A maker of car brake parts needs a machine that assembles, inspects and packs the small ball-and-ramp cartridges used in rear-caliper parking brakes. Hand assembly is too slow and lets wrong builds through. One operator should only refill parts and tend trays. We expect to sell four machines a year, at a middle price for special machinery.

The parts arrive loose, in bulk (mm):
- spring seat, 16 high: flange 24, neck 20 with M8 thread, pilot 12
- bearing 23 × 3 and spring 16 × 10
- rotary ramp 23 × 9 and thrust ramp 23 × 6
- ball case 23 × 3.8 and three 5 mm balls
- cup-shaped spring guide 26 × 27, wall 1
- O-ring and backup ring, 25.5 outside
- ramps and ball case have a 2 × 1 step round one face

The finished cartridge measures 26 × 35 and weighs about 0.1 kg. Seat and rotary ramp go in at a set angle. Closing the seat into the guide takes up to 700 N. The machine must check stack height before closing, ring seating all round, and that the thread accepts an ISO 1502 go gauge. Rejects must never reach a tray.

It works two shifts a day in a dry hall, inside the user's interlocked fence.

The builder has a general machine shop with welding, sheet-metal work and painting. Its suppliers offer castings, forgings, mouldings, printed parts, gears, heat treatment and catalogue automation.

| Item | Target or limit |
|---|---|
| Output | at least 350 an hour |
| Floor space, without cabinet and fence | 4.5 × 4.5 m |
| Height | 2.0 m |
| Mass | 3,000 kg |
| Height for refilling parts | 1,450 mm |
| Supply | 400 V three-phase, 6 kW; air 0.5 MPa |
| Tray | 204 × 168 × 80 mm, 12 pockets |
| Emergency stops | one at each working area |

---

At 350 an hour I have 10.3 s per cartridge. Each takes twelve separate pieces, counting the balls, so hand loading would mean 4,200 pieces an hour, more than one a second. One operator can't do that, so every part needs its own automatic feeder. Two shifts over 250 days make about 1.4 million cycles a year.

**Which way up to build it**

The obvious order is to stand the guide up as a cup and drop everything in. Its bore is 24 mm and the discs are 23, which leaves 0.5 mm a side, and no finger fits there. The probe and camera would also be looking down a hole. I build upside down instead. The seat stands on its neck, its pilot centres the bearing and spring, the ramps and ball case follow, and the guide goes over last. The price is one turnover before closing.

A rotary dial suits the stacking, because loaders can stand all round it. I choose twelve fixtures on a 320 mm radius, with extra half-way stops so that a camera can look down between two stations. Closing on the dial loses. The indexer's flange has a 70 mm radius, so the force would hang 250 mm out. A 150 mm wide strip of the 20 mm aluminium dial would sink about 0.5 mm: 700 × 250³ / (3 × 69,000 × 100,000). The tilting moment would be 224 N m.

Pressing, both rings and the thread check therefore go on a second table, on a straight shuttle with five fixtures at 250 mm pitch. A third table packs. The press station stands directly over a rail carriage.

The shuttle bar is aluminium, 70 × 12 mm. On end carriages alone, 1,000 mm apart, the 113 N push of a ring head at mid-span would bend it 3.4 mm. A middle carriage halves the span and brings that to 0.4 mm at most.

**Getting parts out of bulk**

I use ten vibratory bowls on bought drives, five of them 600 mm across. Each stands on its own floor-anchored frame, so that less of its 100 Hz shaking reaches the dial table, and 1 mm gaps separate what shakes from what stands. The stand heights put the highest rim at 756 + 396 + 145 = 1,297 mm.

The bowls are welded from stainless 304: laser-cut floors, rolled walls and wound spirals. A spun cone is screwed into each. The large drive takes a 20 kg bowl. Four 130 mm windows in the floor, hidden under the cone, save 2.1 kg and bring the bowl to an estimated 19.3 kg. That is a thin margin, so the first bowl must be weighed, and its windows enlarged if it's over.

At every outlet but the balls', a narrow ledge carries one row. For the seat, the ramps and the ball case, a strip runs in the step of a part that lies right, and pushes a wrong one off. These selectors must be trimmed to sample parts.

**Moving, turning and holding**

Nearly every linear move has two fixed ends, so air slides with stroke adjusters beat servo axes on cost. Servos go where an angle, a feed or a torque must be controlled. The heaviest head on a 12 mm twin-piston lift weighs about 1.6 kg, or 16 N, against 84 N on the rod side. The dial with its fixtures and cartridges has about 1.45 kg m². Moving 15° in a third of a second peaks near 13 rad/s², which needs 19 N m of the indexer's 70.

The longest flipper arm carries the thrust ramp 206 mm from its axis. It needs about 0.3 N m, and its actuator gives 1 N m. At 360°/s it arrives with 0.09 J; its absorbers take 0.16 J, so the throttles must keep it below about 480°/s.

The balls drop into three funnels over the ball case, and a small turntable turns the case beneath them until they sink into its pockets. For the turnover, fingers with a lip at each end shut in the whole loose stack. It lands in a pocket of 26.4 mm whose cone catches errors of about 2 mm.

The press is a 50 mm cylinder with a 20 mm through rod: 0.5 × π/4 × (50² − 20²) = 825 N. Its post is a 10 mm web with two 8 mm gussets. Just below the shelf the offset load gives less than 7 MPa.

The thread gauge floats 5 mm on a spring. If it can't enter, it stays behind and its collar trips a sensor. Its drive is limited to 0.08 N m. The clamp's rubber pads hold 2 × 17 N × 0.3 × 13 mm = 0.13 N m, so the cartridge doesn't spin.

A bought SCARA robot takes the cartridge from the shuttle's far end to a turning cup, where a sensor watches the rings through a full turn, and then to the tray. The farthest point it serves, the shuttle's end, is 379 mm from its axis, within its 400 mm reach. A full tray weighs about 1.3 kg, or 13 N, and hangs on four suction cups of 18 N each.

**Making four a year**

Tooling for castings would never pay at this volume. Frames are welded from sawn 45 × 45 × 3 tube in S235, with screwed plates of 20 mm on the tables and 12 mm on the stands. Using 20 mm on the stands too would add 3.7 m² × 8 mm × 7,850 kg/m³ = 232 kg.

Posts are laser-cut and welded, and brackets are flat 6061, so the same two processes cover most pieces. Fingers and fixtures are milled from C45. I leave them unhardened, so they will wear and need replacing.

Most posts have 10 mm holes for M8 screws. That lets such a station shift 1 mm in any direction to suit a master part. Once it is set, I ream through both pieces and dowel it.

Each table has a valve terminal and a connector box underneath. Leads and tubes come up through grommets and climb the posts. They cross to the moving heads in arches with slack for the whole stroke.

Assembly runs from frames and plates to the indexer and dial, then cameras, nests and feeders, and the dial's stations from the post outward. The shuttle line and packing gear follow, and wiring and teaching come last. For service, the lower tray handler's post draws back on rails.

**Where it stands against the brief**

- Output: to be tested. The planned moves add up to 8.7 s, or 414 an hour, but leave out the thread gauge's further turns, the robot's extra trip to the turning cup and some return strokes. Feeding rates are unproven too.
- Floor space: met, about 3.89 × 3.91 m of 4.5 × 4.5 m.
- Height: met, 1,812 mm of 2,000 at the press rod's top.
- Mass: about 2.6 t by estimate, to be confirmed by weighing.
- Filling height: met, 1,297 mm of 1,450.
- Closing force: not shown. Of 825 N before seal friction, 700 N must reach the seat. The force has to be measured at the ram; if it falls short, the press needs a larger bore.
- Cartridge size: 26 mm across and 27 + 8 = 35 mm high as drawn, with the flange pressed flush; to be measured on samples.
- Supply: the voltage and air pressure are met. Feeders, servos, indexer and 24 V load add up to 4.9 kW, which leaves 1.1 kW for the robot controller; to be tested.
- Trays: the size is met, 204 × 168 × 80 mm with 12 pockets. The infeed holds five, about nine minutes' work, so the operator must return often or link it to another belt.
- Emergency stops: missed in part. The dial table has one, the shuttle table two and the packing table one, but the feeder stands, where the operator refills parts, have none. The thrust ramps' bowl is 1.77 m from the nearest. A stop button must go within reach of each refilling place, on the same safety circuit; its place and the way of its lead have still to be worked out.
- Set angles and stack height: to be tested on sample parts.
- Ring seating: to be tested.
- Thread: missed in part. The cycle allows the gauge two turns, 2.5 mm, which proves entry but not the full depth. Its member stands out 19 mm: with 16, which is only the seat's height, the collar would meet the neck just as the tip reached the thread's end. The gauge must run the whole thread. At five turns a second the 11 or so further turns take 4.3 s in and out; added to the 8.7 s they'd leave 277 an hour, so they must run while other stations work, and the cycle time has to be worked out again.
- Rejects: to be tested. The transfer can't stop in mid-stroke, so it drops a failed stack on the run. In a 170 mm fall at 0.4 m/s the stack drifts 74 mm, and the box opening is 96 mm, so the release needs careful timing. The robot scraps later failures.
- One operator: missed in part, the rest to be tested. If every part that fails at a camera stopped its station, the operator would have to remove it by hand. The controls therefore let such a part travel on in its stack, marked as scrap, for the transfer to drop. One that won't stack or lift still stops its station; how many do so has to be tried.
- Two-shift wear: to be tested. Fingers and fixtures that wear out too soon must be hardened by a supplier.
- Hall and fence: painted steel suits a dry hall. The fence's door switch is in the stop circuit, so each visit for trays or parts stops the machine. The user must say whether these can pass from outside; if not, the stops count against output.
- Cost: not costed. Bought parts and shop hours must be priced before a middle price can be promised.

**Bowls without a stop, threads half checked**

The model that follows doesn't yet have stop buttons at the feeder stands, the gauge's run through the whole thread, or a cycle that makes room for it. All hold up its release, and so do the press's force, the way through the fence and the trials with parts that fail at a camera.

design.py (build123d, millimetres) builds the pieces and their assembly, and ends with product, the parts list, where each made piece names the folder of its shop programs. Its other words: bodies: what moves as one, the first standing still; joins: how the copies of a body hold; joints: a tree, each at 0 in the pose drawn; stops: copies that meet at the end of a range; couples: gears, screws, belts and cables; springs: their two ends; cables: drawn only; order: each copy with the way it comes from, and how far; show: about six seconds of the product at work; yearly: how many are made in a year; spec: the ratings, loads, sizes and flows of such a product; drives: what moves each axis; tools: tool points with their payload; tolerances: datums, sizes and fits that matter, by piece. Part 1 of 6:

FILE: design.py
"""Cartridge assembly and inspection machine: dial table A, shuttle table B, packing table and ten bowl feeders.

The origin lies on the floor under the dial's axis. Each station is laid out in a frame of its own, and its pieces are
built in that frame. A screwed joint is stated once, by bolt(); each piece then takes its holes from there.
"""
import math
from collections import defaultdict, namedtuple
from contextlib import contextmanager

from build123d import *

# All places and depths along y are chosen so that each station meets the next

# ---------------------------------------------------------------- materials and finishes
STEEL, STAINLESS = "mild steel S235", "stainless steel 304"
C45, ALUMINIUM, RUBBER = "steel C45", "aluminium 6061-T6", "rubber NBR"
GREY_GREEN, DARK_GREEN, OLIVE, MAGENTA = "#7da5a5 paint", "#567373 paint", "#858500 paint", "#b850b8 paint"
ORANGE, TAN, KHAKI, YELLOW = "#9a4a08 paint", "#a67c58 paint", "#a5a57d paint", "#a5a555 paint"
VIOLET, PINK, GREEN, PALE_GREEN = "#7f7da8 paint", "#a87da8 paint", "#55a555 paint", "#7da57d paint"
BLUE, BOWL_GREEN, STEEL_BLUE, TEAL = "#3c3ce6 paint", "#5cb85c paint", "#4d7aa8 paint", "#50a5a5 paint"
GREY, DARK_GREY, BLACK, CREAM = "#a5a5a5 paint", "#505050 paint", "#28282a paint", "#e6e6c0 paint"

AIR_TUBE, LEAD, MOTOR_LEAD, EARTH_WIRE = (4, "#4d7aa8 plastic"), (4, "grey rubber"), (6, "black rubber"), (3.5, "green and yellow plastic")

# ---------------------------------------------------------------- the cartridge
# It is stacked upside down on the dial. The spring seat stands on its neck; bearing and spring go over its pilot, and the rotary ramp
# is set on the spring like a cap. Ball case, balls and thrust ramp follow, and the spring guide, a cup, covers them down to the seat's flange.
# Turned upright, the flange is pressed into the guide's mouth, and O-ring and backup ring are pushed over the neck's cone.
NECK_D, NECK_H, NECK_END_D, NECK_CONE, NECK_THREAD = 20, 8, 17, 2.5, 8
FLANGE_D, FLANGE_H, PILOT_D, PILOT_H = 24, 3, 12, 5
DISC_D, RIM_W, RIM_H = 23, 2, 1  # ramps and ball case have a step round the face that is fed upward
CAP_DEEP = 6  # the rotary ramp's recess for the spring
BALL_D, BALL_CIRCLE, BALLS, BALL_POCKET, BALL_SUNK = 5, 15, 3, 5.4, 0.5  # the balls lie so deep in the ring groove of each ramp
PART_D, GUIDE_WALL = 26, 1
RING_D, RING_CORD = 25.5, 3

# step: width and depth of what is missing at its upper rim as it is fed, by which a bowl tells its sides apart
Workpiece = namedtuple("Workpiece", "d h step", defaults=(None,))
SHOULDER = NECK_H + FLANGE_H
SEAT = Workpiece(FLANGE_D, SHOULDER + PILOT_H, ((FLANGE_D - PILOT_D) / 2, PILOT_H))
THRUST_BEARING, SPRING, GUIDE = Workpiece(DISC_D, 3), Workpiece(16, 10), Workpiece(PART_D, 27)  # the spring's coils lie too close to tangle
ROTARY_RAMP, BALL_CASE, THRUST_RAMP = (Workpiece(DISC_D, h, (RIM_W, RIM_H)) for h in (9, 3.8, 6))
O_RING, BACKUP_RING = Workpiece(RING_D, RING_CORD), Workpiece(RING_D, 1.5)
# Heights over the dial fixture's floor: the rotary ramp's underside, the stack without its guide and with it
RAMP_UNDER = SHOULDER + THRUST_BEARING.h + SPRING.h - CAP_DEEP
OPEN_H = RAMP_UNDER + ROTARY_RAMP.h + BALL_D - 2 * BALL_SUNK + THRUST_RAMP.h
LOOSE_H = OPEN_H + GUIDE_WALL

# ---------------------------------------------------------------- screws
PITCH = {3: 0.5, 4: 0.7, 5: 0.8, 6: 1, 8: 1.25, 10: 1.25, 12: 1.75, 16: 1.5}  # M10 and M16 are the fine threads of piston rods
TAP_DRILL = {3: 2.5, 4: 3.3, 5: 4.2, 6: 5, 8: 6.8, 10: 8.8, 12: 10.2, 16: 14.5}
CLEARANCE = {3: 3.4, 4: 4.5, 5: 5.5, 6: 6.6, 8: 9, 10: 11, 12: 13.5}  # ISO 273 medium
COARSE_CLEARANCE = {8: 10}  # ISO 273 coarse: what stands on it is shifted and shimmed to a master part, drawn up on washers, and then dowelled
WASHER_BORE, WASHER_D, WASHER_T = 8.4, 16, 1.6  # ISO 7089 M8
DOWEL_D, DOWEL_L = 5, 16
DOWEL_PRESS, DOWEL_SLIP = DOWEL_D - 0.02, DOWEL_D + 0.02
FINE_PITCH = {"tap fine": 1, "tap gland": 1.5}  # M12 sensors and cable glands
CAP_HEAD = {3: 5.5, 4: 7, 5: 8.5, 6: 10, 8: 13, 10: 16, 12: 18}  # ISO 4762
CAP_KEY = {3: 2.5, 4: 3, 5: 4, 6: 5, 8: 6, 10: 8, 12: 10}
SUNK_HEAD = 2.24  # ISO 10642, times the thread
SUNK_KEY = {3: 2, 4: 2.5, 5: 3, 6: 4, 8: 5}
Nut = namedtuple("Nut", "standard thread d flats h")
NUT_M8, NUT_M12 = Nut("ISO4032", "M8", 8, 13, 6.8), Nut("ISO4032", "M12", 12, 18, 10.8)
THIN_M10, THIN_M12, THIN_M16 = Nut("ISO4035", "M10x1.25", 10, 16, 5), Nut("ISO4035", "M12x1", 12, 18, 6), Nut("ISO4035", "M16x1.5", 16, 24, 8)
SCREW_LENGTHS = (6, 8, 10, 12, 16, 20, 25, 30, 35, 40, 45, 50, 55, 60, 70, 80)
DRILL_POINT = 0.3  # height of a 118 degree point, times the diameter

X, Y, Z = Vector(1, 0, 0), Vector(0, 1, 0), Vector(0, 0, 1)
HERE = Location()

# ---------------------------------------------------------------- the lists that the layout fills
Copy = namedtuple("Copy", "name piece place body")
Bore = namedtuple("Bore", "kind size at along depth")
PIECES, SIZES = {}, {}
PLACES, BODIES, HOLES, THREADS = (defaultdict(list) for _ in range(4))
JOINS, JOINTS, DRIVES, COUPLES, CABLES, TOOLS, FLOWS, LOADS, STOPS, SPRINGS, REAMED_TOGETHER = ([] for _ in range(11))
ORDER = [[]]
BODIES["frame"] = []


def numbers(vector):
    return [round(v, 4) + 0.0 for v in vector]


def point(at, p):
    """The point p of the frame at, in the machine's frame."""
    return (at * Pos(Vector(p))).position


def way_of(at, v):
    """The direction v of the frame at, in the machine's frame."""
    return point(at, v) - at.position


def made(name, material, finish, **sizes):
    """Lists a piece that the shop makes, with the sizes that set it apart in its family."""
    PIECES[name] = {"folder": name.lower().replace(" ", "_"), "material": material, "finish": finish}
    SIZES[name] = sizes
    return name


def bought(name, sold_as, finish=None, grams=None, material=None, **sizes):
    """Lists a standard part, or one part of a unit that is sold as such."""
    entry = {"bought": sold_as, "finish": finish, "grams": grams, "material": material}
    PIECES[name] = {key: value for key, value in entry.items() if value}
    SIZES[name] = sizes
    return name


def copy_of(piece, at, body="frame"):
    PLACES[piece].append(at)
    copy = Copy(f"{piece}-{len(PLACES[piece])}", piece, at, body)
    BODIES[body].append(copy.name)
    return copy


def step(copies, way, travel):
    ORDER[-1].append({"put": [c.name for c in copies], "from": numbers(way), "travel": travel})


def put(piece, at, body="frame", way=Z, travel=30):
    """Places a copy, which comes in from the direction way of its own frame."""
    copy = copy_of(piece, at, body)
    step([copy], way_of(at, way), travel)
    return copy


def put_unit(at, parts, way=Z, travel=30):
    """Places the parts of one bought unit, each (piece, body) or (piece, body, place in the unit), in one step."""
    copies = [copy_of(p[0], at * (p[2] if len(p) > 2 else HERE), p[1]) for p in parts]
    step(copies, way_of(at, way), travel)
    return copies


@contextmanager
def aside(name, way=Z, travel=30):
    """What is put inside is built on the bench, and goes in as one."""
    ORDER.append([])
    yield
    steps = ORDER.pop()
    ORDER[-1] += [{"group": name, "steps": steps}, {"put": ["@" + name], "from": numbers(way), "travel": travel}]


def join(how, first, *others):
    JOINS.extend([first.name, other.name, how] for other in others)


def hole(copy, kind, size, at, p, along, depth):
    """Gives the copy's piece a hole that starts at p of the frame at. A blind thread is as deep as its longest screw needs."""
    own = copy.place.inverse() * at
    bore = Bore(kind, size, tuple(numbers(point(own, p))), tuple(numbers(way_of(own, along))), round(depth, 2))
    from_behind = (kind, size, tuple(numbers(Vector(bore.at) + Vector(bore.along) * depth)), tuple(numbers(-Vector(bore.along))))
    if kind == "tap":
        HOLES[copy.piece] = [max(b, bore) if b[:4] == bore[:4] else b for b in HOLES[copy.piece]]
    if not {bore[:4], from_behind} & {b[:4] for b in HOLES[copy.piece]}:
        HOLES[copy.piece].append(bore)


def bolt(size, at, points, along, through, grip, into, wall=None, sunk=False, recess=0, bite=None, coarse=False, lock=True):
    """Socket screws with their heads at points, through a grip of the copies listed, into a thread.

    wall: the thread runs through a wall so thick. sunk: countersunk heads. recess: the heads lie so far down a bought part.
    bite: the most that they enter the thread. lock: set with medium thread lock, as the feeders and cylinders shake the whole machine."""
    along, through = Vector(along), [through] if isinstance(through, Copy) else through
    if coarse:
        washer = bought("Washer", f"ISO7089 M{size}", "zinc steel")
        step([copy_of(washer, at * Plane(p, z_dir=-along).location, through[0].body) for p in points], way_of(at, -along), 10)
    under = WASHER_T * coarse
    most = bite or (min(wall, 2 * size) if wall else 2 * size)
    length = max(n for n in SCREW_LENGTHS if n <= under + grip + most + 0.01)
    standard = f"{'ISO10642' if sunk else 'ISO4762'} M{size}x{length}"
    name = bought(f"{'Countersunk' if sunk else 'Cap'} screw M{size}x{length}{' thread lock' * lock}", standard, "blackened steel", family="screw", size=size, length=length, sunk=sunk)
    screws = []
    for p in map(Vector, points):
        for k, copy in enumerate(through):
            kind = ("plain", COARSE_CLEARANCE[size]) if coarse else ("sunk" if sunk and not k else "clear", size)
            hole(copy, *kind, at, p, along, grip)
        if recess:
            for copy in (c for c in through if "bought" in PIECES[c.piece]):
                hole(copy, "plain", CAP_HEAD[size] + 1.5, at, p, -along, recess)
        hole(into, "tap through" if wall else "tap", size, at, p + along * grip, along, wall or length - grip + 2 * PITCH[size])
        screws.append(copy_of(name, at * Plane(p - along * under, z_dir=-along).location, through[0].body))
    step(screws, way_of(at, -along), length + recess + TUBE * through[0].piece.endswith("stand plate"))
    return screws


def dowel():
    return bought("Dowel", f"ISO2338 {DOWEL_D}x{DOWEL_L}", "steel")


def pins(at, points, along, through, thick, into, wall=None):
    """Dowels across a screwed joint, at points of its face. They go in through a piece so thick, and are pressed into the other.

    The holes are reamed through both once the screws are tight. In a bought unit they are a slip fit, and the dowels are tight in the first piece."""
    along = Vector(along)
    dowels = [copy_of(dowel(), at * Plane(Vector(p) - along * (DOWEL_L / 2), z_dir=along).location, into.body) for p in points]
    step(dowels, way_of(at, -along), thick + DOWEL_L / 2 + 1)
    tight, first, second = (through, DOWEL_PRESS, DOWEL_SLIP) if "bought" in PIECES[into.piece] else (into, DOWEL_SLIP, DOWEL_PRESS)
    join("press", tight, *dowels)
    for p in map(Vector, points):
        hole(through, "ream", first, at, p - along * thick, along, thick)
        hole(into, "ream" if wall else "blind ream", second, at, p, along, wall or DOWEL_L / 2 + 2)
    if [through.piece, into.piece] not in REAMED_TOGETHER:
        REAMED_TOGETHER.append([through.piece, into.piece])


def axis(name, kind, on, at, p, along, span, by, rated, speed, peak=None, brake=False):
    """A driven joint, which moves the body of its name."""
    JOINTS.append({"name": name, "type": kind, "on": on, "moves": name, "at": numbers(point(at, p)), "axis": numbers(way_of(at, along)), **({"range": list(span)} if span else {})})
    DRIVES.append({"joint": name, "by": [c.name for c in by], "rated": rated, "peak": peak or rated, "speed": speed, "brake": brake})


def cable(d, finish, *points):
    """A lead or air tube through points (body, frame, place, direction)."""
    CABLES.append({"d": d, "finish": finish, "through": [[body, numbers(point(at, p)), numbers(way_of(at, v).normalized())] for body, at, p, v in points]})


def grid(xs, ys, zs):
    """All points with these coordinates; each is a number or several."""
    xs, ys, zs = (v if isinstance(v, (tuple, list)) else (v,) for v in (xs, ys, zs))
    return [(x, y, z) for x in xs for y in ys for z in zs]


def both(v, about=0):
    return about - v, about + v


# ---------------------------------------------------------------- features that many pieces share
def hole_cutter(bore):
    """The room of one hole. Threads are plain, at the major diameter."""
    r, depth = bore.size / 2, bore.depth
    if bore.kind == "tap":
        core, floor = TAP_DRILL[bore.size] / 2, depth + 2 * PITCH[bore.size]
        profile = [(r, 0), (r, depth), (core, depth), (core, floor), (0, floor + 2 * core * DRILL_POINT)]
    elif bore.kind == "sunk":
        head, r = SUNK_HEAD * r, CLEARANCE[bore.size] / 2
        profile = [(head, 0), (r, head - r), (r, depth), (0, depth)]
    else:
        r = CLEARANCE[bore.size] / 2 if bore.kind == "clear" else r
        profile = [(r, 0), (r, depth), (0, depth + 2 * r * DRILL_POINT * bore.kind.startswith("blind"))]
    section = Face(Wire.make_polygon([(0, 0, 0), *((a, 0, b) for a, b in profile)]))
    return Solid.revolve(section, 360, Axis.Z).moved(Plane(bore.at, z_dir=bore.along).location)


def drill(name):
    """Cuts the holes of the piece's screwed joints into the part that is being built."""
    if HOLES[name]:
        add([hole_cutter(bore) for bore in HOLES[name]], mode=Mode.SUBTRACT)


def block(xs, ys, zs, mode=Mode.ADD):
    """A box between two x, two y and two z."""
    with Locations((sum(xs) / 2, sum(ys) / 2, sum(zs) / 2)):
        Box(*(abs(b - a) for a, b in (xs, ys, zs)), mode=mode)


def rod(d, start, along, length, mode=Mode.ADD):
    """A cylinder from a point along a direction."""
    with Locations(Plane(start, z_dir=along)):
        Cylinder(d / 2, length, align=(Align.CENTER, Align.CENTER, Align.MIN), mode=mode)


def flat(normal, level):
    """The plane across an axis at that level: outlines on it are (y, z), (x, z) or (x, y)."""
    return {"x": Plane.YZ.offset(level), "y": Plane.XZ.offset(-level), "z": Plane.XY.offset(level)}[normal]


def prism(normal, levels, outline, mode=Mode.ADD):
    """An outline drawn out along an axis between two levels."""
    with BuildSketch(flat(normal, sum(levels) / 2)) as sketch:
        with BuildLine():
            Polyline(*outline, close=True)
        make_face()
    extrude(sketch.sketch, amount=abs(levels[1] - levels[0]) / 2, both=True, mode=mode)


def turned(profile, mode=Mode.ADD):
    """A profile of (diameter, z) revolved about z."""
    with BuildSketch(Plane.XZ) as sketch:
        with BuildLine():
            Polyline(*[(d / 2, z) for d, z in profile], close=True)
        make_face()
    revolve(sketch.sketch, Axis.Z, mode=mode)


def rectangle(us, vs):
    (u0, u1), (v0, v1) = sorted(us), sorted(vs)
    return [(u0, v0), (u1, v0), (u1, v1), (u0, v1)]


def cut_plate(name, material, finish, normal, levels, outline, openings=(), windows=()):
    """Lists a flat piece between two levels of an axis. Its outline is corners or a diameter; openings are (u, v, diameter), windows (us, vs)."""
    return made(name, material, finish, family="plate", normal=normal, levels=tuple(sorted(levels)), outline=outline, openings=list(openings), windows=windows)


def opening(copy, p, d):
    """A round opening in a level plate, at p of the machine's frame."""
    u, v, _ = numbers(point(copy.place.inverse(), p))
    SIZES[copy.piece]["openings"].append((u, v, d))


def thread(piece, male, d, start, end, pitch=None):
    """Lists a thread that no screw of bolt() goes into."""
    entry = {"male": male, "d": d, "pitch": pitch or PITCH[d], "from": numbers(start), "to": numbers(end)}
    if entry not in THREADS[piece]:
        THREADS[piece].append(entry)


def plate(name):
    s = SIZES[name]
    with BuildPart() as part:
        with BuildSketch(flat(s["normal"], sum(s["levels"]) / 2)):
            if isinstance(s["outline"], list):
                with BuildLine():
                    Polyline(*s["outline"], close=True)
                make_face()
            else:
                Circle(s["outline"] / 2)
            for u, v, d in s["openings"]:
                with Locations((u, v)):
                    Circle(d / 2, mode=Mode.SUBTRACT)
            for (u0, u1), (v0, v1) in s["windows"]:
                with Locations((u0, v0)):
                    Rectangle(u1 - u0, v1 - v0, align=Align.MIN, mode=Mode.SUBTRACT)
        extrude(amount=(s["levels"][1] - s["levels"][0]) / 2, both=True)
        drill(name)
    return part.part


def sawn(name, material, finish, along, ends, w, h, centre=(0, 0, 0), wall=0, r=0):
    """Lists a length of bar or tube along an axis; w lies along the next axis and h along the one after."""
    return made(name, material, finish, family="bar", along=along, ends=tuple(sorted(ends)), w=w, h=h, centre=centre, wall=wall, r=r)


def bar(name):
    s = SIZES[name]
    across = {"x": Plane.YZ, "y": Plane.ZX, "z": Plane.XY}[s["along"]]
    with BuildPart() as part:
        with BuildSketch(Plane(s["centre"], across.x_dir, across.z_dir).offset(s["ends"][0])):
            if s["wall"]:
                RectangleRounded(s["w"], s["h"], s["r"])
                RectangleRounded(s["w"] - 2 * s["wall"], s["h"] - 2 * s["wall"], s["r"] - s["wall"], mode=Mode.SUBTRACT)
            else:
                Rectangle(s["w"], s["h"])
        extrude(amount=s["ends"][1] - s["ends"][0])
        drill(name)
    return part.part


def screw(name):
    d, length, sunk = (SIZES[name][k] for k in ("size", "length", "sunk"))
    head = [(d, -(SUNK_HEAD - 1) * d / 2), (SUNK_HEAD * d, 0), (0, 0)] if sunk else [(d, 0), (CAP_HEAD[d], 0), (CAP_HEAD[d], d), (0, d)]
    with BuildPart() as part:
        turned([(0, -length), (d, -length), *head])
        with BuildSketch(Plane.XY.offset(head[-1][1])):
            RegularPolygon((SUNK_KEY if sunk else CAP_KEY)[d] / 2, 6, major_radius=False)
        extrude(amount=-d / 2, mode=Mode.SUBTRACT)
    return part.part


def nut(name):
    kind = SIZES[name]["kind"]
    with BuildPart() as part:
        with BuildSketch():
            RegularPolygon(kind.flats / 2, 6, major_radius=False)
            Circle(kind.d / 2, mode=Mode.SUBTRACT)
        extrude(amount=kind.h)
    return part.part


def nut_of(kind):
    return bought(f"{'Nut' if kind.standard == 'ISO4032' else 'Thin nut'} {kind.thread}", f"{kind.standard} {kind.thread}", "zinc steel", family="nut", kind=kind)


def make_washer():
    with BuildPart() as part:
        turned(rectangle((WASHER_BORE, WASHER_D), (0, WASHER_T)))
    return part.part


def make_dowel():
    with BuildPart() as part:
        turned([(0, 0), (DOWEL_D - 1, 0), (DOWEL_D, 0.8), (DOWEL_D, DOWEL_L - 0.8), (DOWEL_D - 1, DOWEL_L), (0, DOWEL_L)])
    return part.part


def stud(name):
    with BuildPart() as part:
        rod(SIZES[name]["size"], (0, 0, 0), -Z, SIZES[name]["length"])
    return part.part


def set_screw(name):
    d = SIZES[name]["size"]
    with BuildPart() as part:
        rod(d, (0, 0, 0), -Z, SIZES[name]["length"])
        with BuildSketch():
            RegularPolygon(d / 4, 6, major_radius=False)
        extrude(amount=-d / 2, mode=Mode.SUBTRACT)
    return part.part


def set_screw_of(size, length):
    return bought(f"Set screw M{size}x{length} thread lock", f"ISO4026 M{size}x{length}", "blackened steel", family="set_screw", size=size, length=length)


def grub(size, length, at, tip, outward, hub, wall):
    """A set screw in a hub's wall, with its point on the shaft at tip."""
    tip, outward = Vector(tip), Vector(outward)
    hole(hub, "tap through", size, at, tip + outward * wall, -outward, wall + 0.5)
    return put(set_screw_of(size, length), at * Plane(tip + outward * length, z_dir=outward).location, hub.body, travel=wall + 2)


# ================================================================ frames
TUBE = 45
TUBE_WALL, TUBE_R = 3, 4
TABLE_PLATE, STAND_PLATE = 20, 12
FOOT_PAD, FOOT_D, FOOT_THREAD, FOOT_LENGTH, FOOT_LUG = 12, 40, 12, 100, 85  # three frames have short legs, and stand on levelling feet
TAB, TAB_T = 30, 10  # tabs inside the top rails take the plate's screws
# Two lugs take M10 floor anchors, which keep a frame to its neighbours. They point inward, where a drill stands clear of the rails
LUG_W, LUG_T, ANCHOR_HOLE, ANCHOR_AT = 32, 8, 11, 65

# x and y from and to, the plate's top, the tops of the middle and low rails, the lower ends of the legs or of the pads under them, the tabs from their rail's ends
Frame = namedtuple("Frame", "x y top middle low foot tabs", defaults=((80, 80),))
TABLES = {
    "Table A": Frame((-750, 750), (-600, 600), 1020, 510, 123, 0),
    "Table B": Frame((773, 1273), (-1500, 300), 1155, 605, 180, 55),
    "Packing table": Frame((229, 1729), (-2370, -1510), 1110, 555, 123, 0),
}
STANDS = {
    "Rotary ramp stand": Frame((-1617, -757), (-670, 5), 756, 377, 120, 0, (80, 140)),
    "Thrust ramp stand": Frame((-915, -240), (-1540, -680), 707, 357, 120, 0),
    "Spring guide stand": Frame((-96, 579), (-1470, -610), 735, 372, 123, 0),
    "Spring stand": Frame((-593, 82), (678, 1538), 720, 362, 123, 0),
    "Bearing stand": Frame((238, 568), (610, 1110), 918, 464, 123, 0),
    "Spring seat stand": Frame((804, 1684), (377, 1052), 729, 362, 123, 0, (140, 80)),
    "Ball case stand": Frame((-1420, -920), (250, 650), 867, 438, 120, 0, (80, 140)),
    "Ball stand": Frame((-1161, -761), (15, 235), 1019, 522, 133, 0, (50, 50)),
    "Backup ring stand": Frame((1321, 1816), (-750, -420), 902, 505, 205, 81, (140, 30)),
    "O ring stand": Frame((1316, 1838), (-330, 0), 857, 454, 180, 56, (140, 30)),
}
TOP_A, TOP_B, TOP_P = (table.top for table in TABLES.values())


def make_levelling_foot():
    with BuildPart() as part:
        turned([(0, 0), (FOOT_D, 0), (FOOT_D, 5), (18, 12), (FOOT_THREAD, 12), (FOOT_THREAD, FOOT_LENGTH), (0, FOOT_LENGTH)])
        block(both(12), (0, FOOT_LUG + 12), (0, 4))
        rod(ANCHOR_HOLE, (0, FOOT_LUG, 0), Z, 4, Mode.SUBTRACT)
    return part.part


def tube(kind, length, finish):
    return sawn(f"{kind} {length}", STEEL, finish, "z", (0, length), TUBE, TUBE, wall=TUBE_WALL, r=TUBE_R)


def frame(name, f, thickness, plate_finish, finish=GREY_GREEN):
    """Four legs and three rings of rails, MIG welded, and the plate that is screwed on them."""
    xs, ys = ((a + TUBE / 2, b - TUBE / 2) for a, b in (f.x, f.y))
    long, wide = (b - a - 2 * TUBE for a, b in (f.x, f.y))
    head, start = f.top - thickness, f.foot + (FOOT_PAD if f.foot else 0)
    levels = [z - TUBE / 2 for z in (f.low, f.middle, head)]
    leg_kind, rail_kind, tab_kind, pad_kind = (("Dark " * (finish == DARK_GREEN) + kind).capitalize() for kind in ("leg", "rail", "plate tab", "foot pad"))
    legs, cross, tabs = {}, {}, []

    def rails_at(y):
        cross[y] = [copy_of(tube(rail_kind, long, finish), Pos(xs[0] + TUBE / 2, y, z) * Rot(0, 90, 0)) for z in levels]
        return cross[y]

    def leg_at(x, y):
        legs[x, y] = copy_of(tube(leg_kind, head - start, finish), Pos(x, y, start))
        return legs[x, y]

    with aside(name):
        step([leg_at(xs[0], ys[0])], Z, 30)
        step(rails_at(ys[0]), X, 30)
        step([leg_at(xs[1], ys[0])], X, 30)
        sides = {x: [copy_of(tube(rail_kind, wide, finish), Pos(x, ys[0] + TUBE / 2, z) * Rot(-90, 0, 0)) for z in levels] for x in xs}
        step(sides[xs[0]] + sides[xs[1]], Y, 30)
        step([leg_at(x, ys[1]) for x in xs], Y, 30)
        step(rails_at(ys[1]), Y, 50)
        for (x, y), leg in legs.items():
            join("weld", leg, *sides[x], *cross[y])
        tab = cut_plate(tab_kind, STEEL, finish, "z", (-TAB_T, 0), rectangle(both(TAB / 2), both(TAB / 2)))
        for y, inward in zip(ys, (1, -1)):
            tabs += [copy_of(tab, Pos(x, y + inward * (TUBE + TAB) / 2, head)) for x in (f.x[0] + TUBE + f.tabs[0], f.x[1] - TUBE - f.tabs[1])]
            join("weld", cross[y][-1], *tabs[-2:])
        step(tabs, Z, 20)
        if f.foot:
            levelling_feet(legs, f.foot, cut_plate(pad_kind, STEEL, finish, "z", (0, FOOT_PAD), rectangle(both(TUBE / 2), both(TUBE / 2))))
        else:
            half, far = TUBE / 2, ANCHOR_AT + LUG_W / 2
            outline = [(0, half), (half, half), (half, 0), (far, far - LUG_W), (far, far), (far - LUG_W, far)]
            lug = cut_plate("Floor lug", STEEL, finish, "z", (0, LUG_T), outline, [(ANCHOR_AT, ANCHOR_AT, ANCHOR_HOLE)])
            lugs = [copy_of(lug, Pos(x, y, 0) * Rot(0, 0, turn)) for x, y, turn in zip(xs, ys, (0, 180))]
            step(lugs, -Z, 20)
            for x, y, held in zip(xs, ys, lugs):
                join("weld", legs[x, y], held)
    top = put(cut_plate(f"{name} plate", STEEL, plate_finish, "z", (-thickness, 0), rectangle(both(long / 2 + TUBE), both(wide / 2 + TUBE))), Pos(sum(xs) / 2, sum(ys) / 2, f.top))
    for held in tabs:
        bolt(6, held.place, [(0, 0, thickness)], -Z, top, thickness, held, wall=TAB_T, sunk=True)
    return top


def levelling_feet(legs, z, pad):
    """A tapped pad welded under each leg, with its foot and lock nut."""
    pads = [copy_of(pad, Pos(x, y, z)) for x, y in legs]
    step(pads, -Z, 30)
    for leg, held in zip(legs.values(), pads):
        join("weld", leg, held)
        hole(held, "tap through", FOOT_THREAD, held.place, (0, 0, 0), Z, FOOT_PAD)
    foot = bought("Levelling foot", "levelling foot M12 x 88, swivelling base 40 with anchor lug, 450 kg", "zinc steel", 135, "steel")
    thread(foot, True, FOOT_THREAD, (0, 0, 12), (0, 0, FOOT_LENGTH))
    for x, y in legs:
        with aside(f"foot {len(PLACES[foot]) + 1}", -Z, 60):
            left, front = x == min(legs)[0], y == min(legs)[1]
            put(foot, Pos(x, y, 0) * Rot(0, 0, (45 if front else 135) * (-1 if left else 1)))
            put(nut_of(NUT_M12), Pos(x, y, z - NUT_M12.h), travel=FOOT_LENGTH - z + NUT_M12.h + 2)


TABLE_A, TABLE_B, TABLE_P = (frame(name, f, TABLE_PLATE, OLIVE) for name, f in TABLES.items())
STAND_TOPS = {name: frame(name, f, STAND_PLATE, MAGENTA, DARK_GREEN if f.foot else GREY_GREEN) for name, f in STANDS.items()}


# ---------------------------------------------------------------- what hangs under the plates, between the top rails
BOX_H, VALVES_H, SOCKET_Z = 34, 45, -20
CABLE_HOLE, LEAD_HOLE = 28, 20  # for a station's bundle with its M17 plug, and for a lead with its M12 plug or an air tube
GROMMET_L, GROMMET_WALL, GROMMET_TIGHT = 12, 1.5, 0.6
VALVES_X, VALVES_L, PLUGS_X, PLUGS_L, EARTH_AWAY = 200, 520, -380, 560, 70


def control_box(name):
    """A housing with two lugs, and a row of sockets along each long side."""
    length, wide, high, sockets, socket_d = (SIZES[name][k] for k in ("length", "wide", "high", "sockets", "socket_d"))
    with BuildPart() as part:
        block(both(length / 2), both(wide / 2), (-high, 0))
        block(both(length / 2 + 16), both(wide / 2 - 10), (-3, 0))
        for k in range(sockets):
            rod(socket_d, (socket_x(length, sockets, k), -wide / 2 - 6, SOCKET_Z), Y, wide + 12)
        drill(name)
    return part.part


def socket_x(length, sockets, k):
    return (k + 0.5) * length / sockets - length / 2


def hang_box(name, sold, grams, at, onto, thick, length, wide, sockets, high=BOX_H, socket_d=17):
    box = put(bought(name, sold, GREY, grams, "aluminium", family="control_box", length=length, wide=wide, high=high, sockets=sockets, socket_d=socket_d), at, way=-Z)
    bolt(5, at, grid(both(length / 2 + 9), 0, -3), Z, box, 3, onto, wall=thick)
    return box


WAITING, GROMMETS = [], []


def grommet(name):
    d = SIZES[name]["hole"]
    with BuildPart() as part:
        turned([(d - 2 * GROMMET_WALL, -2), (d + 6, -2), (d + 6, 0), (d + GROMMET_TIGHT, 0), (d + GROMMET_TIGHT, GROMMET_L - 2), (d - 1, GROMMET_L), (d - 2 * GROMMET_WALL, GROMMET_L)])
    return part.part


def cable_hole(top, p, d=LEAD_HOLE):
    """A hole in a table's or a stand's plate, with a grommet pushed into it from below."""
    opening(top, p, d)
    name = bought(f"Grommet {d}", f"push-in rubber grommet for a {d} mm hole, {d} x {d - 2 * GROMMET_WALL:g}", "black rubber", d / 8, "rubber EPDM", family="grommet", hole=d)
    GROMMETS.append(copy_of(name, Pos(*tuple(Vector(p))[:2], top.place.position.Z + SIZES[top.piece]["levels"][0])))
    join("press", top, GROMMETS[-1])


def run_to(box, kind, at, p, *onward, down=False):
    """A cable from a socket of box to p of the frame at, where it turns up through the plate or down, and onward."""
    WAITING.append((box, kind, point(at, p), down, onward))


def lay_cables():
    """Each cable takes the free socket on its own side of the box, and runs on below the boxes, between the top rails."""
    for copy in GROMMETS:
        step([copy], -Z, TUBE + GROMMET_L + 2)
    rows = defaultdict(list)
    for box, kind, p, down, onward in WAITING:
        q = point(box.place.inverse(), p)
        rows[box.name, math.copysign(1, q.Y)].append((q.X / abs(q.Y), box, kind, q, down, onward))
    for (_, side), row in rows.items():
        for k, (_, box, kind, q, down, onward) in enumerate(sorted(row, key=lambda r: r[0])):
            s, low = SIZES[box.piece], -BOX_H - 7
            start = Vector(socket_x(s["length"], s["sockets"], k + (s["sockets"] - len(row)) // 2), side * (s["wide"] / 2 + 6), SOCKET_Z)
            out, end = Vector(start.X, start.Y + 30 * side, low), Vector(q.X, q.Y, low)
            along = (end - out).normalized()
            run = [(out + along * 25, along)] if (end - out).length > 110 else []
            run += [(end - along * 22, along), (end - Z * 25, -Z) if down else ((q.X, q.Y, -2), Z)]
            cable(*kind, *(("frame", box.place, p, v) for p, v in [(start, Y * side), *run]), *onward)


def make_earth_lug():
    with BuildPart() as part:
        block((-5, 12), both(5), (-1, 0))
        rod(5, (10, 0, -3), X, 9)
        drill("Earth lug")
    return part.part


def make_toothed_washer():
    with BuildPart() as part:
        turned(rectangle((CLEARANCE[5], 10), (0, 1)))
    return part.part


def earth(top, thick, on):
    """A plate's own earth screw at the origin of on, and the wire to it from the box that hangs at +x.

    The washer bites through the paint and locks the screw, whose thread is left dry so that it conducts."""
    washer = put(bought("Toothed washer", "toothed lock washer DIN 6798 A, M5", "zinc steel", 0.3, "spring steel"), on * Pos(0, 0, -1), way=-Z)
    lug = put(bought("Earth lug", "ring terminal M5 for the earth wire, 2.5 mm2", "copper", 2, "copper"), on * Pos(0, 0, -1), way=-Z)
    bolt(5, on, [(0, 0, -2)], Z, [lug, washer], 2, top, wall=thick, lock=False)
    cable(*EARTH_WIRE, ("frame", on, (EARTH_AWAY, 0, SOCKET_Z), -X), ("frame", on, (19, 0, -4), -X))


VALVES_SOLD = "valve terminal, 40 places of 10.5, 5/2 valves with throttles and pilot check valves, dump valve, vacuum ejectors and fieldbus inputs, 24 V 2 A"
PLUGS_SOLD = ("feed-through connector box with keyed M12 and M17 sockets at 28 pitch: each motor, feeder, encoder, Ethernet and safety socket "
              "is wired to its own pins of a multipole inlet 400 V 16 A; 24 V 8 A inlet with fused outlets and fieldbus inputs")


def services(table, at):
    """Valve terminal and connector box in a row along x of at, and the earth wire to the plate."""
    at = at * Pos(0, 0, table.place.position.Z - TABLE_PLATE)
    valves = hang_box("Valve terminal", VALVES_SOLD, 4200, at * Pos(VALVES_X, 0, 0), table, TABLE_PLATE, VALVES_L, 100, 32, VALVES_H, 11)
    plugs = hang_box("Connector box", PLUGS_SOLD, 1500, at * Pos(PLUGS_X, 0, 0), table, TABLE_PLATE, PLUGS_L, 60, 20)
    cable(*LEAD, ("frame", at, (PLUGS_X + PLUGS_L / 2, 0, SOCKET_Z), X), ("frame", at, (VALVES_X - VALVES_L / 2, 0, SOCKET_Z), X))
    earth(table, TABLE_PLATE, at * Pos(PLUGS_X - PLUGS_L / 2 - EARTH_AWAY, 18, 0))
    return valves, plugs


VALVES, PLUGS = {}, {}
for table, row in ((TABLE_A, Pos(80, -236, 0)), (TABLE_B, Pos(895, -680, 0) * Rot(0, 0, 90)), (TABLE_P, Pos(900, -1850, 0) * Rot(0, 0, 180))):
    VALVES[table.name], PLUGS[table.name] = services(table, row)

# ================================================================ bowl feeders
# A feeder's frame: origin on its stand under the bowl's axis, x the way the parts leave. hand 1 feeds clockwise.
Drive = namedtuple("Drive", "size d foot_h top foot_r foot_turn kg watts finish")
LARGE_DRIVE = Drive("Large", 420, 36, 396, 182, 45, 78, 400, BLUE)
MEDIUM_DRIVE = Drive("Medium", 280, 40, 243, 110, 45, 30, 200, BLUE)
SMALL_DRIVE = Drive("Small", 200, 40, 197, 76, 45, 14, 80, BLUE)
RING_DRIVE = Drive("Ring", 230, 40, 238, 80, 18, 19, 100, BOWL_GREEN)
BALL_DRIVE = Drive("Ball", 180, 40, 193, 61, 11, 11, 60, BLUE)
DRIVE_FOOT_D, LEAF_LEAN, LEAF_T, MAGNET_GAP = 45, 15, 3.2, 1

# outlets and tracks: the track's width and height, the groove's depth, the outlet's height inside the bowl, the track's material
Lane = namedtuple("Lane", "w h deep skirt material")
SKIRT = 15  # the floor of a wide outlet lies on the edge of the wall's notch
WIDE_LANE, NARROW_LANE, BALL_LANE = Lane(40, 45, 12, SKIRT, ALUMINIUM), Lane(36, 18, 4, SKIRT, STAINLESS), Lane(24, 12, 4, 12, None)
SEAT_LANE = WIDE_LANE._replace(h=40, deep=NECK_H - 1)  # the seats' flanges ride above their track
GROOVE_PLAY, FLARE = 0.6, 25  # of a part in its track, and the length of the track's funnel
Bowl = namedtuple("Bowl", "size d h turns lane drop outlet")  # drop: from the rim to the outlet's top
LARGE_BOWL = Bowl("Large", 600, 145, 2, WIDE_LANE, 9, 400)
CASE_BOWL = Bowl("Ball case", 300, 147, 3, NARROW_LANE, 9, 204)
BEARING_BOWL = Bowl("Bearing", 260, 142, 3, NARROW_LANE._replace(deep=2.5), 1.5, 179)
O_RING_BOWL = Bowl("O ring", 260, 152, 3, NARROW_LANE, 9, 187)
BACKUP_BOWL = Bowl("Backup ring", 260, 107, 2, NARROW_LANE, 9, 187)
BALL_BOWL = Bowl("Ball", 200, 50, 2, BALL_LANE, 0, 250)
# The inside of the bowls, where all that the parts run on is left bare
BARE = "stainless steel"
BOWL_WALL, BOWL_FLOOR, SPIRAL_T, OUTLET_T, SEAM_GAP, LIP_H = 2, 5, 3, 3, 0.2, 7
CONE_T, CONE_H, CONE_FLAT, CONE_RADII, CENTRE_BOLT, BOWL_SPIGOT = 1.5, 20, 40, {"Large": 262, "Small": 74}, 8, 38
WINDOWS, WINDOW_D, WINDOW_CIRCLE = 4, 130, 220  # in a large floor, under its cone: they keep the bowl under the 20 kg that its drive takes
OUTLET_WIDTHS = (24, 27)
ALIKE_FEEDERS = {"Rotary ramp": "Ramp", "Thrust ramp": "Ramp", "O ring": "Ring", "Backup ring": "Ring"}
LEDGE_L, OUTLET_SHUT, LEDGE_SAFE, LEDGE_KEEN = 50, 64, 3, 0.9  # the last two: how far the ledge reaches past a part's middle
SELECTOR_TOP, STRIP_L, STRIP_H, RIM_STRIP, SEAT_STRIP, WIPER_REACH, GATE_PLAY = 8, 14, 5, 1.5, 4, 24, 0.3
SCALLOP_ROOT, SCALLOP_LAND = 6, 2

RISER_L, RISER_W, RISER_WALL, RISER_R, RISER_PLATE = 180, 160, 8, 12, 10  # risers are lengths of steel hollow section, open at both ends
STUD_X, STUD_Y, STUD_L = 78, 50, 160
JACK_PLATE_L, JACK_PLATE_W, JACK_PLATE_T = 180, 120, 10
FEEDER_H, FEEDER_FOOT_X, FEEDER_TOP_X = 112, 50, 30
JUNCTION_L, JUNCTION_W = 70, 60
LEAD_X, GLAND_D, GLAND_THREAD = -18, 12, 8  # the linear feeder's mains lead hangs from a gland, clear of the riser's holes
TRACK_GAP = 1  # between what shakes and what stands

# A nest's frame: origin on its pocket's floor, the track at -x. face: toward the track; wall: the pocket's depth; sill: the step that a part
# drops over, and that keeps it in when the nest moves; slot: for fingers; bore: (diameter, depth) in the floor; eye: its sensor's place
Nest = namedtuple("Nest", "name groove face wall sill slot bore eye", defaults=(0, 0, None, None))
NEST_BACK, NEST_W, NEST_FLOOR, NEST_SEAT, NEST_LEAD_IN, SILL_STEP = 51, 40, 15, 37, 1.5, 0.2
RAMP_NEST = Nest("Ramp nest", DISC_D + GROOVE_PLAY, 14, 4, 1.3, 12, eye=(4, 0))
CASE_NEST = RAMP_NEST._replace(name="Ball case nest", bore=(RAMP_NEST.groove, NEST_FLOOR))
WIDE_NEST = Nest("Nest", PART_D + GROOVE_PLAY, 13, 5, slot=18, eye=(0, -11))
SPRING_NEST = Nest("Spring nest", SPRING.d + GROOVE_PLAY, 13, 5, eye=(-2.5, -2))
SEAT_NEST = Nest("Spring seat nest", NECK_D + GROOVE_PLAY, 13, 5, eye=(3, 0))
BEARING_NEST = Nest("Bearing nest", DISC_D + GROOVE_PLAY, DISC_D / 2, 3, bore=(SEAT_NEST.groove, 4))  # a seat travels with its neck in the bore


def drive_levels(d):
    """Top of the base, underside of the top plate, and the lugs' height."""
    high = d.top - d.foot_h
    return d.foot_h + round(0.22 * high), d.top - round(0.08 * high), round(0.14 * high)


def drive_feet(d):
    return [tuple(Vector(d.foot_r, 0).rotate(Axis.Z, d.foot_turn + 90 * k))[:2] for k in range(4)]


def bowl_drive(name):
    """Counter-mass on four rubber feet, with the round cover.

    Inside are three slanted leaf spring packs, the magnet on its stand, and the top plate with armature and spigot"""
    d, hand = SIZES[name]["drive"], SIZES[name]["hand"]
    base, under, lug = drive_levels(d)
    r, w, lean = 0.34 * d.d, 0.16 * d.d, hand * math.tan(math.radians(LEAF_LEAN))
    middle, half = (base + under) / 2, (under - base) / 2
    with BuildPart() as pack:
        for t, z0, z1 in ((LEAF_T, -half, half), (lug / 3, -half, lug - half), (lug / 3, half - lug, half)):
            prism("x", both(w / 2, r), [(s * t + lean * z, middle + z) for s, z in ((-1, z0), (1, z0), (1, z1), (-1, z1))])
    with BuildPart() as part:
        turned([(0, d.foot_h), (d.d, d.foot_h), (d.d, d.top - 3), (d.d - 3, d.top - 3), (d.d - 3, base), (0, base)])
        for x, y in drive_feet(d):
            rod(DRIVE_FOOT_D, (x, y, 0), Z, d.foot_h)
        with PolarLocations(0, 3):
            add(pack.part)
        block(both(0.1 * d.d), both(0.02 * d.d), (base, middle))  # stand
        block(both(0.12 * d.d), both(0.08 * d.d), (middle - lug, under - 2 * lug))  # coil
        block(both(0.08 * d.d), both(0.04 * d.d), (middle, under - lug - MAGNET_GAP))  # core
        block(both(0.09 * d.d), both(0.05 * d.d), (under - lug, under))  # armature
        rod(d.d - 10, (0, 0, under), Z, d.top - under)
        rod(BOWL_SPIGOT, (0, 0, d.top), Z, BOWL_FLOOR + CONE_H)
        drill(name)
    return part.part


def outlet_width(work=None):
    """The clear width of the outlet for this part, or for the balls."""
    return min(w for w in OUTLET_WIDTHS if w > work.d) if work else BALL_LANE.w - 2 * OUTLET_T


def lane_offset(b, work=None):
    """From a bowl's axis to the middle of its outlet."""
    return b.d / 2 - BOWL_WALL - outlet_width(work) / 2


def notch_angle(b):
    """How far round the wall is cut down for the outlet."""
    widest = min(b.lane.w - 2 * OUTLET_T, max(OUTLET_WIDTHS))
    return math.ceil(math.degrees(math.acos(1 - (BOWL_WALL + widest + OUTLET_T) / (b.d / 2))))


def spiral_sizes(b, lip=False):
    """Middle radius, width, thickness, height of the start and pitch of the track that climbs the wall, or of the lip along its inner edge.

    The track's top starts level with the floor."""
    w, outside = b.lane.w - 2 * OUTLET_T, b.d / 2 - BOWL_WALL - SEAM_GAP
    under, pitch = BOWL_FLOOR - SPIRAL_T, (b.h - b.drop - b.lane.deep - BOWL_FLOOR) / b.turns
    if lip:
        return outside - w - SEAM_GAP - OUTLET_T / 2, OUTLET_T, LIP_H, under + LIP_H / 2, pitch
    return outside - w / 2, w, SPIRAL_T, under + SPIRAL_T / 2, pitch


def floor_notch(b):
    """Inner and outer radius, and the two angles."""
    r, w, _, _, pitch = spiral_sizes(b, b is BALL_BOWL)
    return r - w / 2 - SEAM_GAP, b.d / 2 - BOWL_WALL - SEAM_GAP, both(math.ceil(360 * SPIRAL_T / pitch) / 2, 180)


def floor_windows(b):
    return [tuple(Vector(WINDOW_CIRCLE / 2, 0).rotate(Axis.Z, 360 / WINDOWS * (k + 0.5)))[:2] for k in range(WINDOWS)] if b is LARGE_BOWL else []


def bowl_floor(name):
    inner, outer, (start, end) = floor_notch(SIZES[name]["bowl"])
    with BuildPart() as part:
        turned(rectangle((BOWL_SPIGOT + 2 * SEAM_GAP, 2 * outer), (0, BOWL_FLOOR)))
        with BuildSketch(Plane.XZ.rotated((0, 0, start))):
            with Locations((inner, 0)):
                Rectangle(outer, BOWL_FLOOR, align=Align.MIN)
        revolve(axis=Axis.Z, revolution_arc=end - start, mode=Mode.SUBTRACT)
        for x, y in floor_windows(SIZES[name]["bowl"]):
            rod(WINDOW_D, (x, y, 0), Z, BOWL_FLOOR, Mode.SUBTRACT)
        drill(name)
    return part.part


def cone_mandrel(r):
    """The inside of a cone, as (radius, z) from its flat top down to its rim."""
    return [(0, 0), (CONE_FLAT / 2, 0), (r, CONE_H)]


def bowl_cone(name):
    """Sends the parts out toward the spiral. It is built as it is spun, with its rim up."""
    r = SIZES[name]["r"]
    slope, bore = math.atan2(CONE_H, r - CONE_FLAT / 2), CLEARANCE[CENTRE_BOLT]
    outside = [(2 * (r + CONE_T * math.sin(slope)), CONE_H - CONE_T * math.cos(slope)), (CONE_FLAT + 2 * CONE_T * math.tan(slope / 2), -CONE_T), (bore, -CONE_T)]
    with BuildPart() as part:
        turned([(bore, 0), (CONE_FLAT, 0), (2 * r, CONE_H), *outside])
    return part.part


def bowl_wall(name):
    b = SIZES[name]["bowl"]
    half = notch_angle(b) / 2
    with BuildPart() as part:
        with BuildSketch():
            Circle(b.d / 2)
            Circle(b.d / 2 - BOWL_WALL, mode=Mode.SUBTRACT)
        extrude(amount=b.h)
        prism("z", (b.h - b.drop - b.lane.skirt, b.h), [(0, 0), *(tuple(Vector(-b.d, 0).rotate(Axis.Z, a))[:2] for a in both(half))], Mode.SUBTRACT)
    return part.part


def spiral(name):
    """Flat bar, wound to a helix"""
    b, hand, lip = (SIZES[name][k] for k in ("bowl", "hand", "lip"))
    r, w, thick, start, pitch = spiral_sizes(b, lip)
    with BuildPart() as part:
        with BuildLine():
            Helix(pitch, pitch * b.turns, r, center=(0, 0, start), lefthand=hand > 0)
        with BuildSketch(Plane.XZ):
            with Locations((r, start)):
                Rectangle(w, thick)
        sweep(is_frenet=True)
    return part.part


# The selector, at the start of each outlet and over the open bowl, is trimmed to sample parts. The floor narrows to a ledge that carries one row.
# A strip on the wall runs in the step of a part that lies right; it pushes one that lies wrong past the ledge's edge. A slanted wiper then takes off
# what rides on top or stands on edge. A spring guide on its open end finds no footing between the ledge's scallops
def selector(at, hand, work, deep, finish):
    """Gives its wall."""
    wall = put(cut_plate(f"{'Blue' if finish == BLUE else 'Green'} selector wall", STAINLESS, finish, "y", both(OUTLET_T / 2), rectangle((0, OUTLET_SHUT), (-SKIRT, SELECTOR_TOP))), at * Pos(0, hand * OUTLET_T / 2, 0))
    if work.step:
        kind, thick = ("Seat", SEAT_STRIP) if work is SEAT else ("Rim", RIM_STRIP)
        strip = cut_plate(f"{kind} selector strip", STAINLESS, BARE, "y", both(thick / 2), rectangle((0, STRIP_L), (0, STRIP_H)))
        join("weld", wall, put(strip, at * Pos(0, -hand * thick / 2, work.h - work.step[1] + GATE_PLAY - deep)))
    if work is not GUIDE:
        wiper = cut_plate("Wiper", STAINLESS, BARE, "z", both(OUTLET_T / 2), [(0, 0), (WIPER_REACH, -WIPER_REACH), (WIPER_REACH + 4, -WIPER_REACH), (WIPER_REACH + 4, 0)])
        join("weld", wall, put(wiper, at * Pos(STRIP_L, 0, work.h + 2 * GATE_PLAY + OUTLET_T / 2 - deep) * Rot(90 - 90 * hand, 0, 0), way=Z * hand))
    return wall


def outlet_floor(b, wide, work):
    """Its outline, as (x, distance from the outer side)."""
    if not work:
        return rectangle((0, b.outlet), (0, wide))
    ledge, pitch = work.d / 2 + (LEDGE_KEEN if work.step else LEDGE_SAFE), (GUIDE.d - GUIDE_WALL) / 2
    scallop = ((SCALLOP_LAND / 2, ledge), (pitch / 2, SCALLOP_ROOT), (pitch - SCALLOP_LAND / 2, ledge))
    scallops = [(k * pitch + x, y) for k in range(int(LEDGE_L / pitch)) for x, y in scallop] * (work is GUIDE)
    return [(0, 0), (0, ledge), *scallops, (LEDGE_L, ledge), (OUTLET_SHUT, wide), (b.outlet, wide), (b.outlet, 0)]


def outlet_side(b, start):
    """Shallow inside the bowl, where the parts pass under it, and as high as the track outside."""
    past, lane = math.ceil(b.d / 2 * math.sin(math.radians(notch_angle(b)))) + 2, b.lane
    return [(start, 0), (b.outlet, 0), (b.outlet, -lane.h), *[(past, -lane.h), (past, -lane.skirt)] * (lane.skirt < lane.h), (start, -lane.skirt)]


def ball_comb():
    """Ends the ball outlet in three slots, whose foremost balls lie on the ball case's circle"""
    first, second = (Vector(BALL_CIRCLE / 2, 0).rotate(Axis.Z, 360 / BALLS * k) for k in range(2))
    slot, side, end = BALL_POCKET / 2, outlet_width() / 2, BALL_BOWL.outlet - BALL_PICK
    outer, root = round(second.Y - slot, 1), round(second.X + BALL_D / 2, 1)
    half = [(end, side), (root, side), (root, outer), (-16, outer), (-20, (outer + slot) / 2), (-16, slot), (first.X + BALL_D / 2, slot)]
    return half + [(x, -y) for x, y in reversed(half)]


def outlet(name, at, b, hand, work, finish):
    """Sides, floor and selector; the origin of at lies on the outer side's upper inner edge. Gives the floor, and what is welded to the bowl's wall.

    Two bowls of opposite hands share one floor, which is turned over."""
    wide, deep = outlet_width(work), b.lane.deep
    side = cut_plate(f"{ALIKE_FEEDERS.get(b.size, b.size)} outlet side", STAINLESS, finish, "y", both(OUTLET_T / 2), outlet_side(b, OUTLET_SHUT if work else 0))
    sides = [copy_of(side, at * Pos(0, hand * y, 0)) for y in both((wide + OUTLET_T) / 2, -wide / 2)]
    step(sides, Z, 60)
    piece = cut_plate(f"{ALIKE_FEEDERS.get(name, name)} outlet floor", STAINLESS, BARE, "z", both(SPIRAL_T / 2), [(x, -y) for x, y in outlet_floor(b, wide, work)])
    floor = put(piece, at * Pos(0, 0, -deep - SPIRAL_T / 2) * Rot(90 - 90 * hand, 0, 0), way=Z * hand)
    join("weld", floor, *sides)
    if not work:
        join("weld", put(cut_plate("Ball comb", STAINLESS, BARE, "z", (0, BOWL_WALL), ball_comb()), at * Pos(BALL_PICK, -hand * wide / 2, -deep)), floor, *sides)
        return floor, sides
    wall = selector(at, hand, work, deep, finish)
    join("weld", wall, floor, sides[1])
    return floor, [wall, floor if b.lane is WIDE_LANE else sides[0]]

def bowl_feeder(name, at, d, b, hand, work=None):
    """The bought drive, and the TIG-welded bowl, screwed down close to the drive's edge. Gives the feeder's junction box and its outlet's floor."""
    stand, turn = STAND_TOPS[name + " stand"], "clockwise" if hand > 0 else "anticlockwise"
    sold = f"vibratory bowl drive {d.d} mm, {turn}, 230 V {d.watts} VA, 100 Hz"
    unit = put(bought(f"{d.size} drive {turn}", sold, d.finish, 1000 * d.kg, "cast iron", family="bowl_drive", drive=d, hand=hand), at)
    bolt(8, at, [(x, y, -STAND_PLATE) for x, y in drive_feet(d)], Z, stand, STAND_PLATE, unit)
    on, (free, _, (start, _)) = at * Pos(0, 0, d.top), floor_notch(b)
    with aside(name + " bowl"):
        floor = put(made(f"Bowl floor {b.d}", STAINLESS, BARE, family="bowl_floor", bowl=b), on * Rot(0, 0, 180 + hand * (start - 90)))
        wall = put(made(f"{b.size} bowl wall", STAINLESS, d.finish, family="bowl_wall", bowl=b), on * Rot(0, 0, 180 + hand * (90 - notch_angle(b) / 2)))
        climb = put(made(f"{b.size} bowl spiral {turn}", STAINLESS, BARE, family="spiral", bowl=b, hand=hand, lip=False), on * Rot(0, 0, 90 * hand), travel=b.h)
        if b is BALL_BOWL:  # a gentle slope and a lip: the balls climb as a packed row, in which they keep each other from rolling
            join("weld", climb, put(made("Ball bowl lip", STAINLESS, BARE, family="spiral", bowl=b, hand=hand, lip=True), climb.place, travel=b.h))
        strip, sides = outlet(name, on * Pos(0, hand * (b.d / 2 - BOWL_WALL), b.h - b.drop), b, hand, work, d.finish)
        join("weld", wall, floor, climb, *sides)
        join("weld", climb, floor, strip)
    size, count = ("Large", 8) if d is LARGE_DRIVE else ("Small", 4)
    rim = [Vector(min(d.d / 2 - 17, math.floor(free) - 14), 0, BOWL_FLOOR).rotate(Axis.Z, 360 / count * k) for k in range(count)]
    bolt(6, floor.place, rim, -Z, floor, BOWL_FLOOR, unit, wall=d.top - drive_levels(d)[1], sunk=True, bite=11)
    cone = put(made(f"{size} bowl cone", STAINLESS, BARE, family="bowl_cone", r=CONE_RADII[size]), on * Pos(0, 0, BOWL_FLOOR + CONE_H) * Rot(180, 0, 0), way=-Z)
    bolt(CENTRE_BOLT, cone.place, [(0, 0, -CONE_T)], Z, cone, CONE_T, unit, bite=24)
    under = (Pos(at.position) if b is BALL_BOWL else at) * Pos(max(0.45 * d.d, 125), 0, -STAND_PLATE) * Rot(0, 0, 90)
    box = hang_box("Feeder junction box", "junction box with cord grips and five terminals, 230 V 3 A, with earth terminal", 160, under, stand, STAND_PLATE, JUNCTION_L, JUNCTION_W, 2)
    earth(stand, STAND_PLATE, under * Pos(0, -JUNCTION_W / 2 - EARTH_AWAY, 0) * Rot(0, 0, 90))
    cable_hole(stand, at.position)
    run_to(box, MOTOR_LEAD, at, (0, 0, 0), ("frame", at, (0, 0, d.foot_h), Z))
    supply_lead(box, *((TABLE_B, TABLES["Table B"]) if d is RING_DRIVE else (TABLE_A, TABLES["Table A"])))
    return box, strip


def supply_lead(box, table, f):
    """From the connector box down inside the table, and under the top rails to a feeder's junction box"""
    end = point(box.place, (0, 0, -BOX_H))
    x, y = (min(max(v, a + inside), b - inside) for v, (a, b), inside in ((end.X, f.x, TUBE + 8), (end.Y, f.y, 110)))
    z = min(end.Z - 30, f.top - 150)
    under = Vector(x, y, z)
    along = (Vector(end.X, end.Y, z) - under).normalized()
    points = ((under + Z * 25, -Z), (under + along * 25, along), (Vector(end.X, end.Y, z) - along * 25, along), (end, Z))
    run_to(PLUGS[table.name], MOTOR_LEAD, HERE, under, *(("frame", HERE, p, v) for p, v in points), down=True)


def linear_feeder(name):
    """Base, two slanted leaf springs, magnet, counterweights and the bar that carries the track."""
    lean = math.tan(math.radians(LEAF_LEAN))
    with BuildPart() as part:
        block(both(70), both(25), (0, 20))
        block((-72, 48), both(18), (FEEDER_H - 14, FEEDER_H))
        for x in (-46, 66):
            prism("y", both(18), [(x - 2, 20), (x + 2, 20), (x + 2 - 80 * lean, 100), (x - 2 - 80 * lean, 100)])
        block(both(25), both(20), (20, 80))
        for y in (-25, 19):
            prism("y", (y, y + 6), [(-42, 28), (58, 28), (41, 92), (-59, 92)])
            rod(16, (-20, y, 70), Y, 6, Mode.SUBTRACT)
        for x, z in ((20, 55), (20, 80), (-25, 35), (42, 35)):  # screw heads
            rod(9, (x, -29, z), Y, 58)
        drill(name)
    return part.part


def funnel(work):
    """A track's mouth is 1 wider than the outlet that feeds it."""
    return outlet_width(work) + 1


def track(name):
    lane, ends, nest, work = (SIZES[name][k] for k in ("lane", "ends", "nest", "work"))
    with BuildPart() as part:
        block(ends, both(lane.w / 2), (-lane.h, 0))
        half = [(ends[0], funnel(work) / 2), (ends[0] + FLARE, nest.groove / 2), (ends[1], nest.groove / 2)]
        prism("z", (-lane.deep, 0), half + [(x, -y) for x, y in reversed(half)], Mode.SUBTRACT)
        drill(name)
    return part.part


def make_cable_gland():
    with BuildPart() as part:
        turned([(0, -GLAND_THREAD), (GLAND_D, -GLAND_THREAD), (GLAND_D, 5.5), (16.7, 5.5), (16.7, 16), (GLAND_D, 22), (0, 22)])
        with BuildSketch():
            RegularPolygon(7.5, 6, major_radius=False)
        extrude(amount=3.5)
        rod(MOTOR_LEAD[0], (0, 0, -GLAND_THREAD), Z, 30, Mode.SUBTRACT)
    return part.part


def make_fed_spring_seat():
    with BuildPart() as part:
        turned([(NECK_THREAD, 0), (NECK_END_D, 0), (NECK_D, NECK_CONE), (NECK_D, NECK_H), (FLANGE_D, NECK_H), (FLANGE_D, SHOULDER), (PILOT_D, SHOULDER),
                (PILOT_D, SEAT.h - 1), (PILOT_D - 2, SEAT.h), (NECK_THREAD, SEAT.h)])
    return part.part


def waiting_seats(at, ends, rail, outlet_strip):
    """The queue on the spring seats' track."""
    part = bought("Fed spring seat", f"the customer's workpiece, {SEAT.d} x {SEAT.h}", "steel", 28, "steel")
    PIECES[part]["prop"] = True
    xs = [ends[1] - SEAT.d / 2 - k * (SEAT.d + 8) for k in range(SEATS_WAITING)]
    queue = [copy_of(part, at * Pos(x, 0, 0)) for x in xs]
    step(queue, Z, SEAT.h)
    for x, waiting in zip(xs, queue):
        join("rests", waiting, rail if x > ends[0] else outlet_strip)
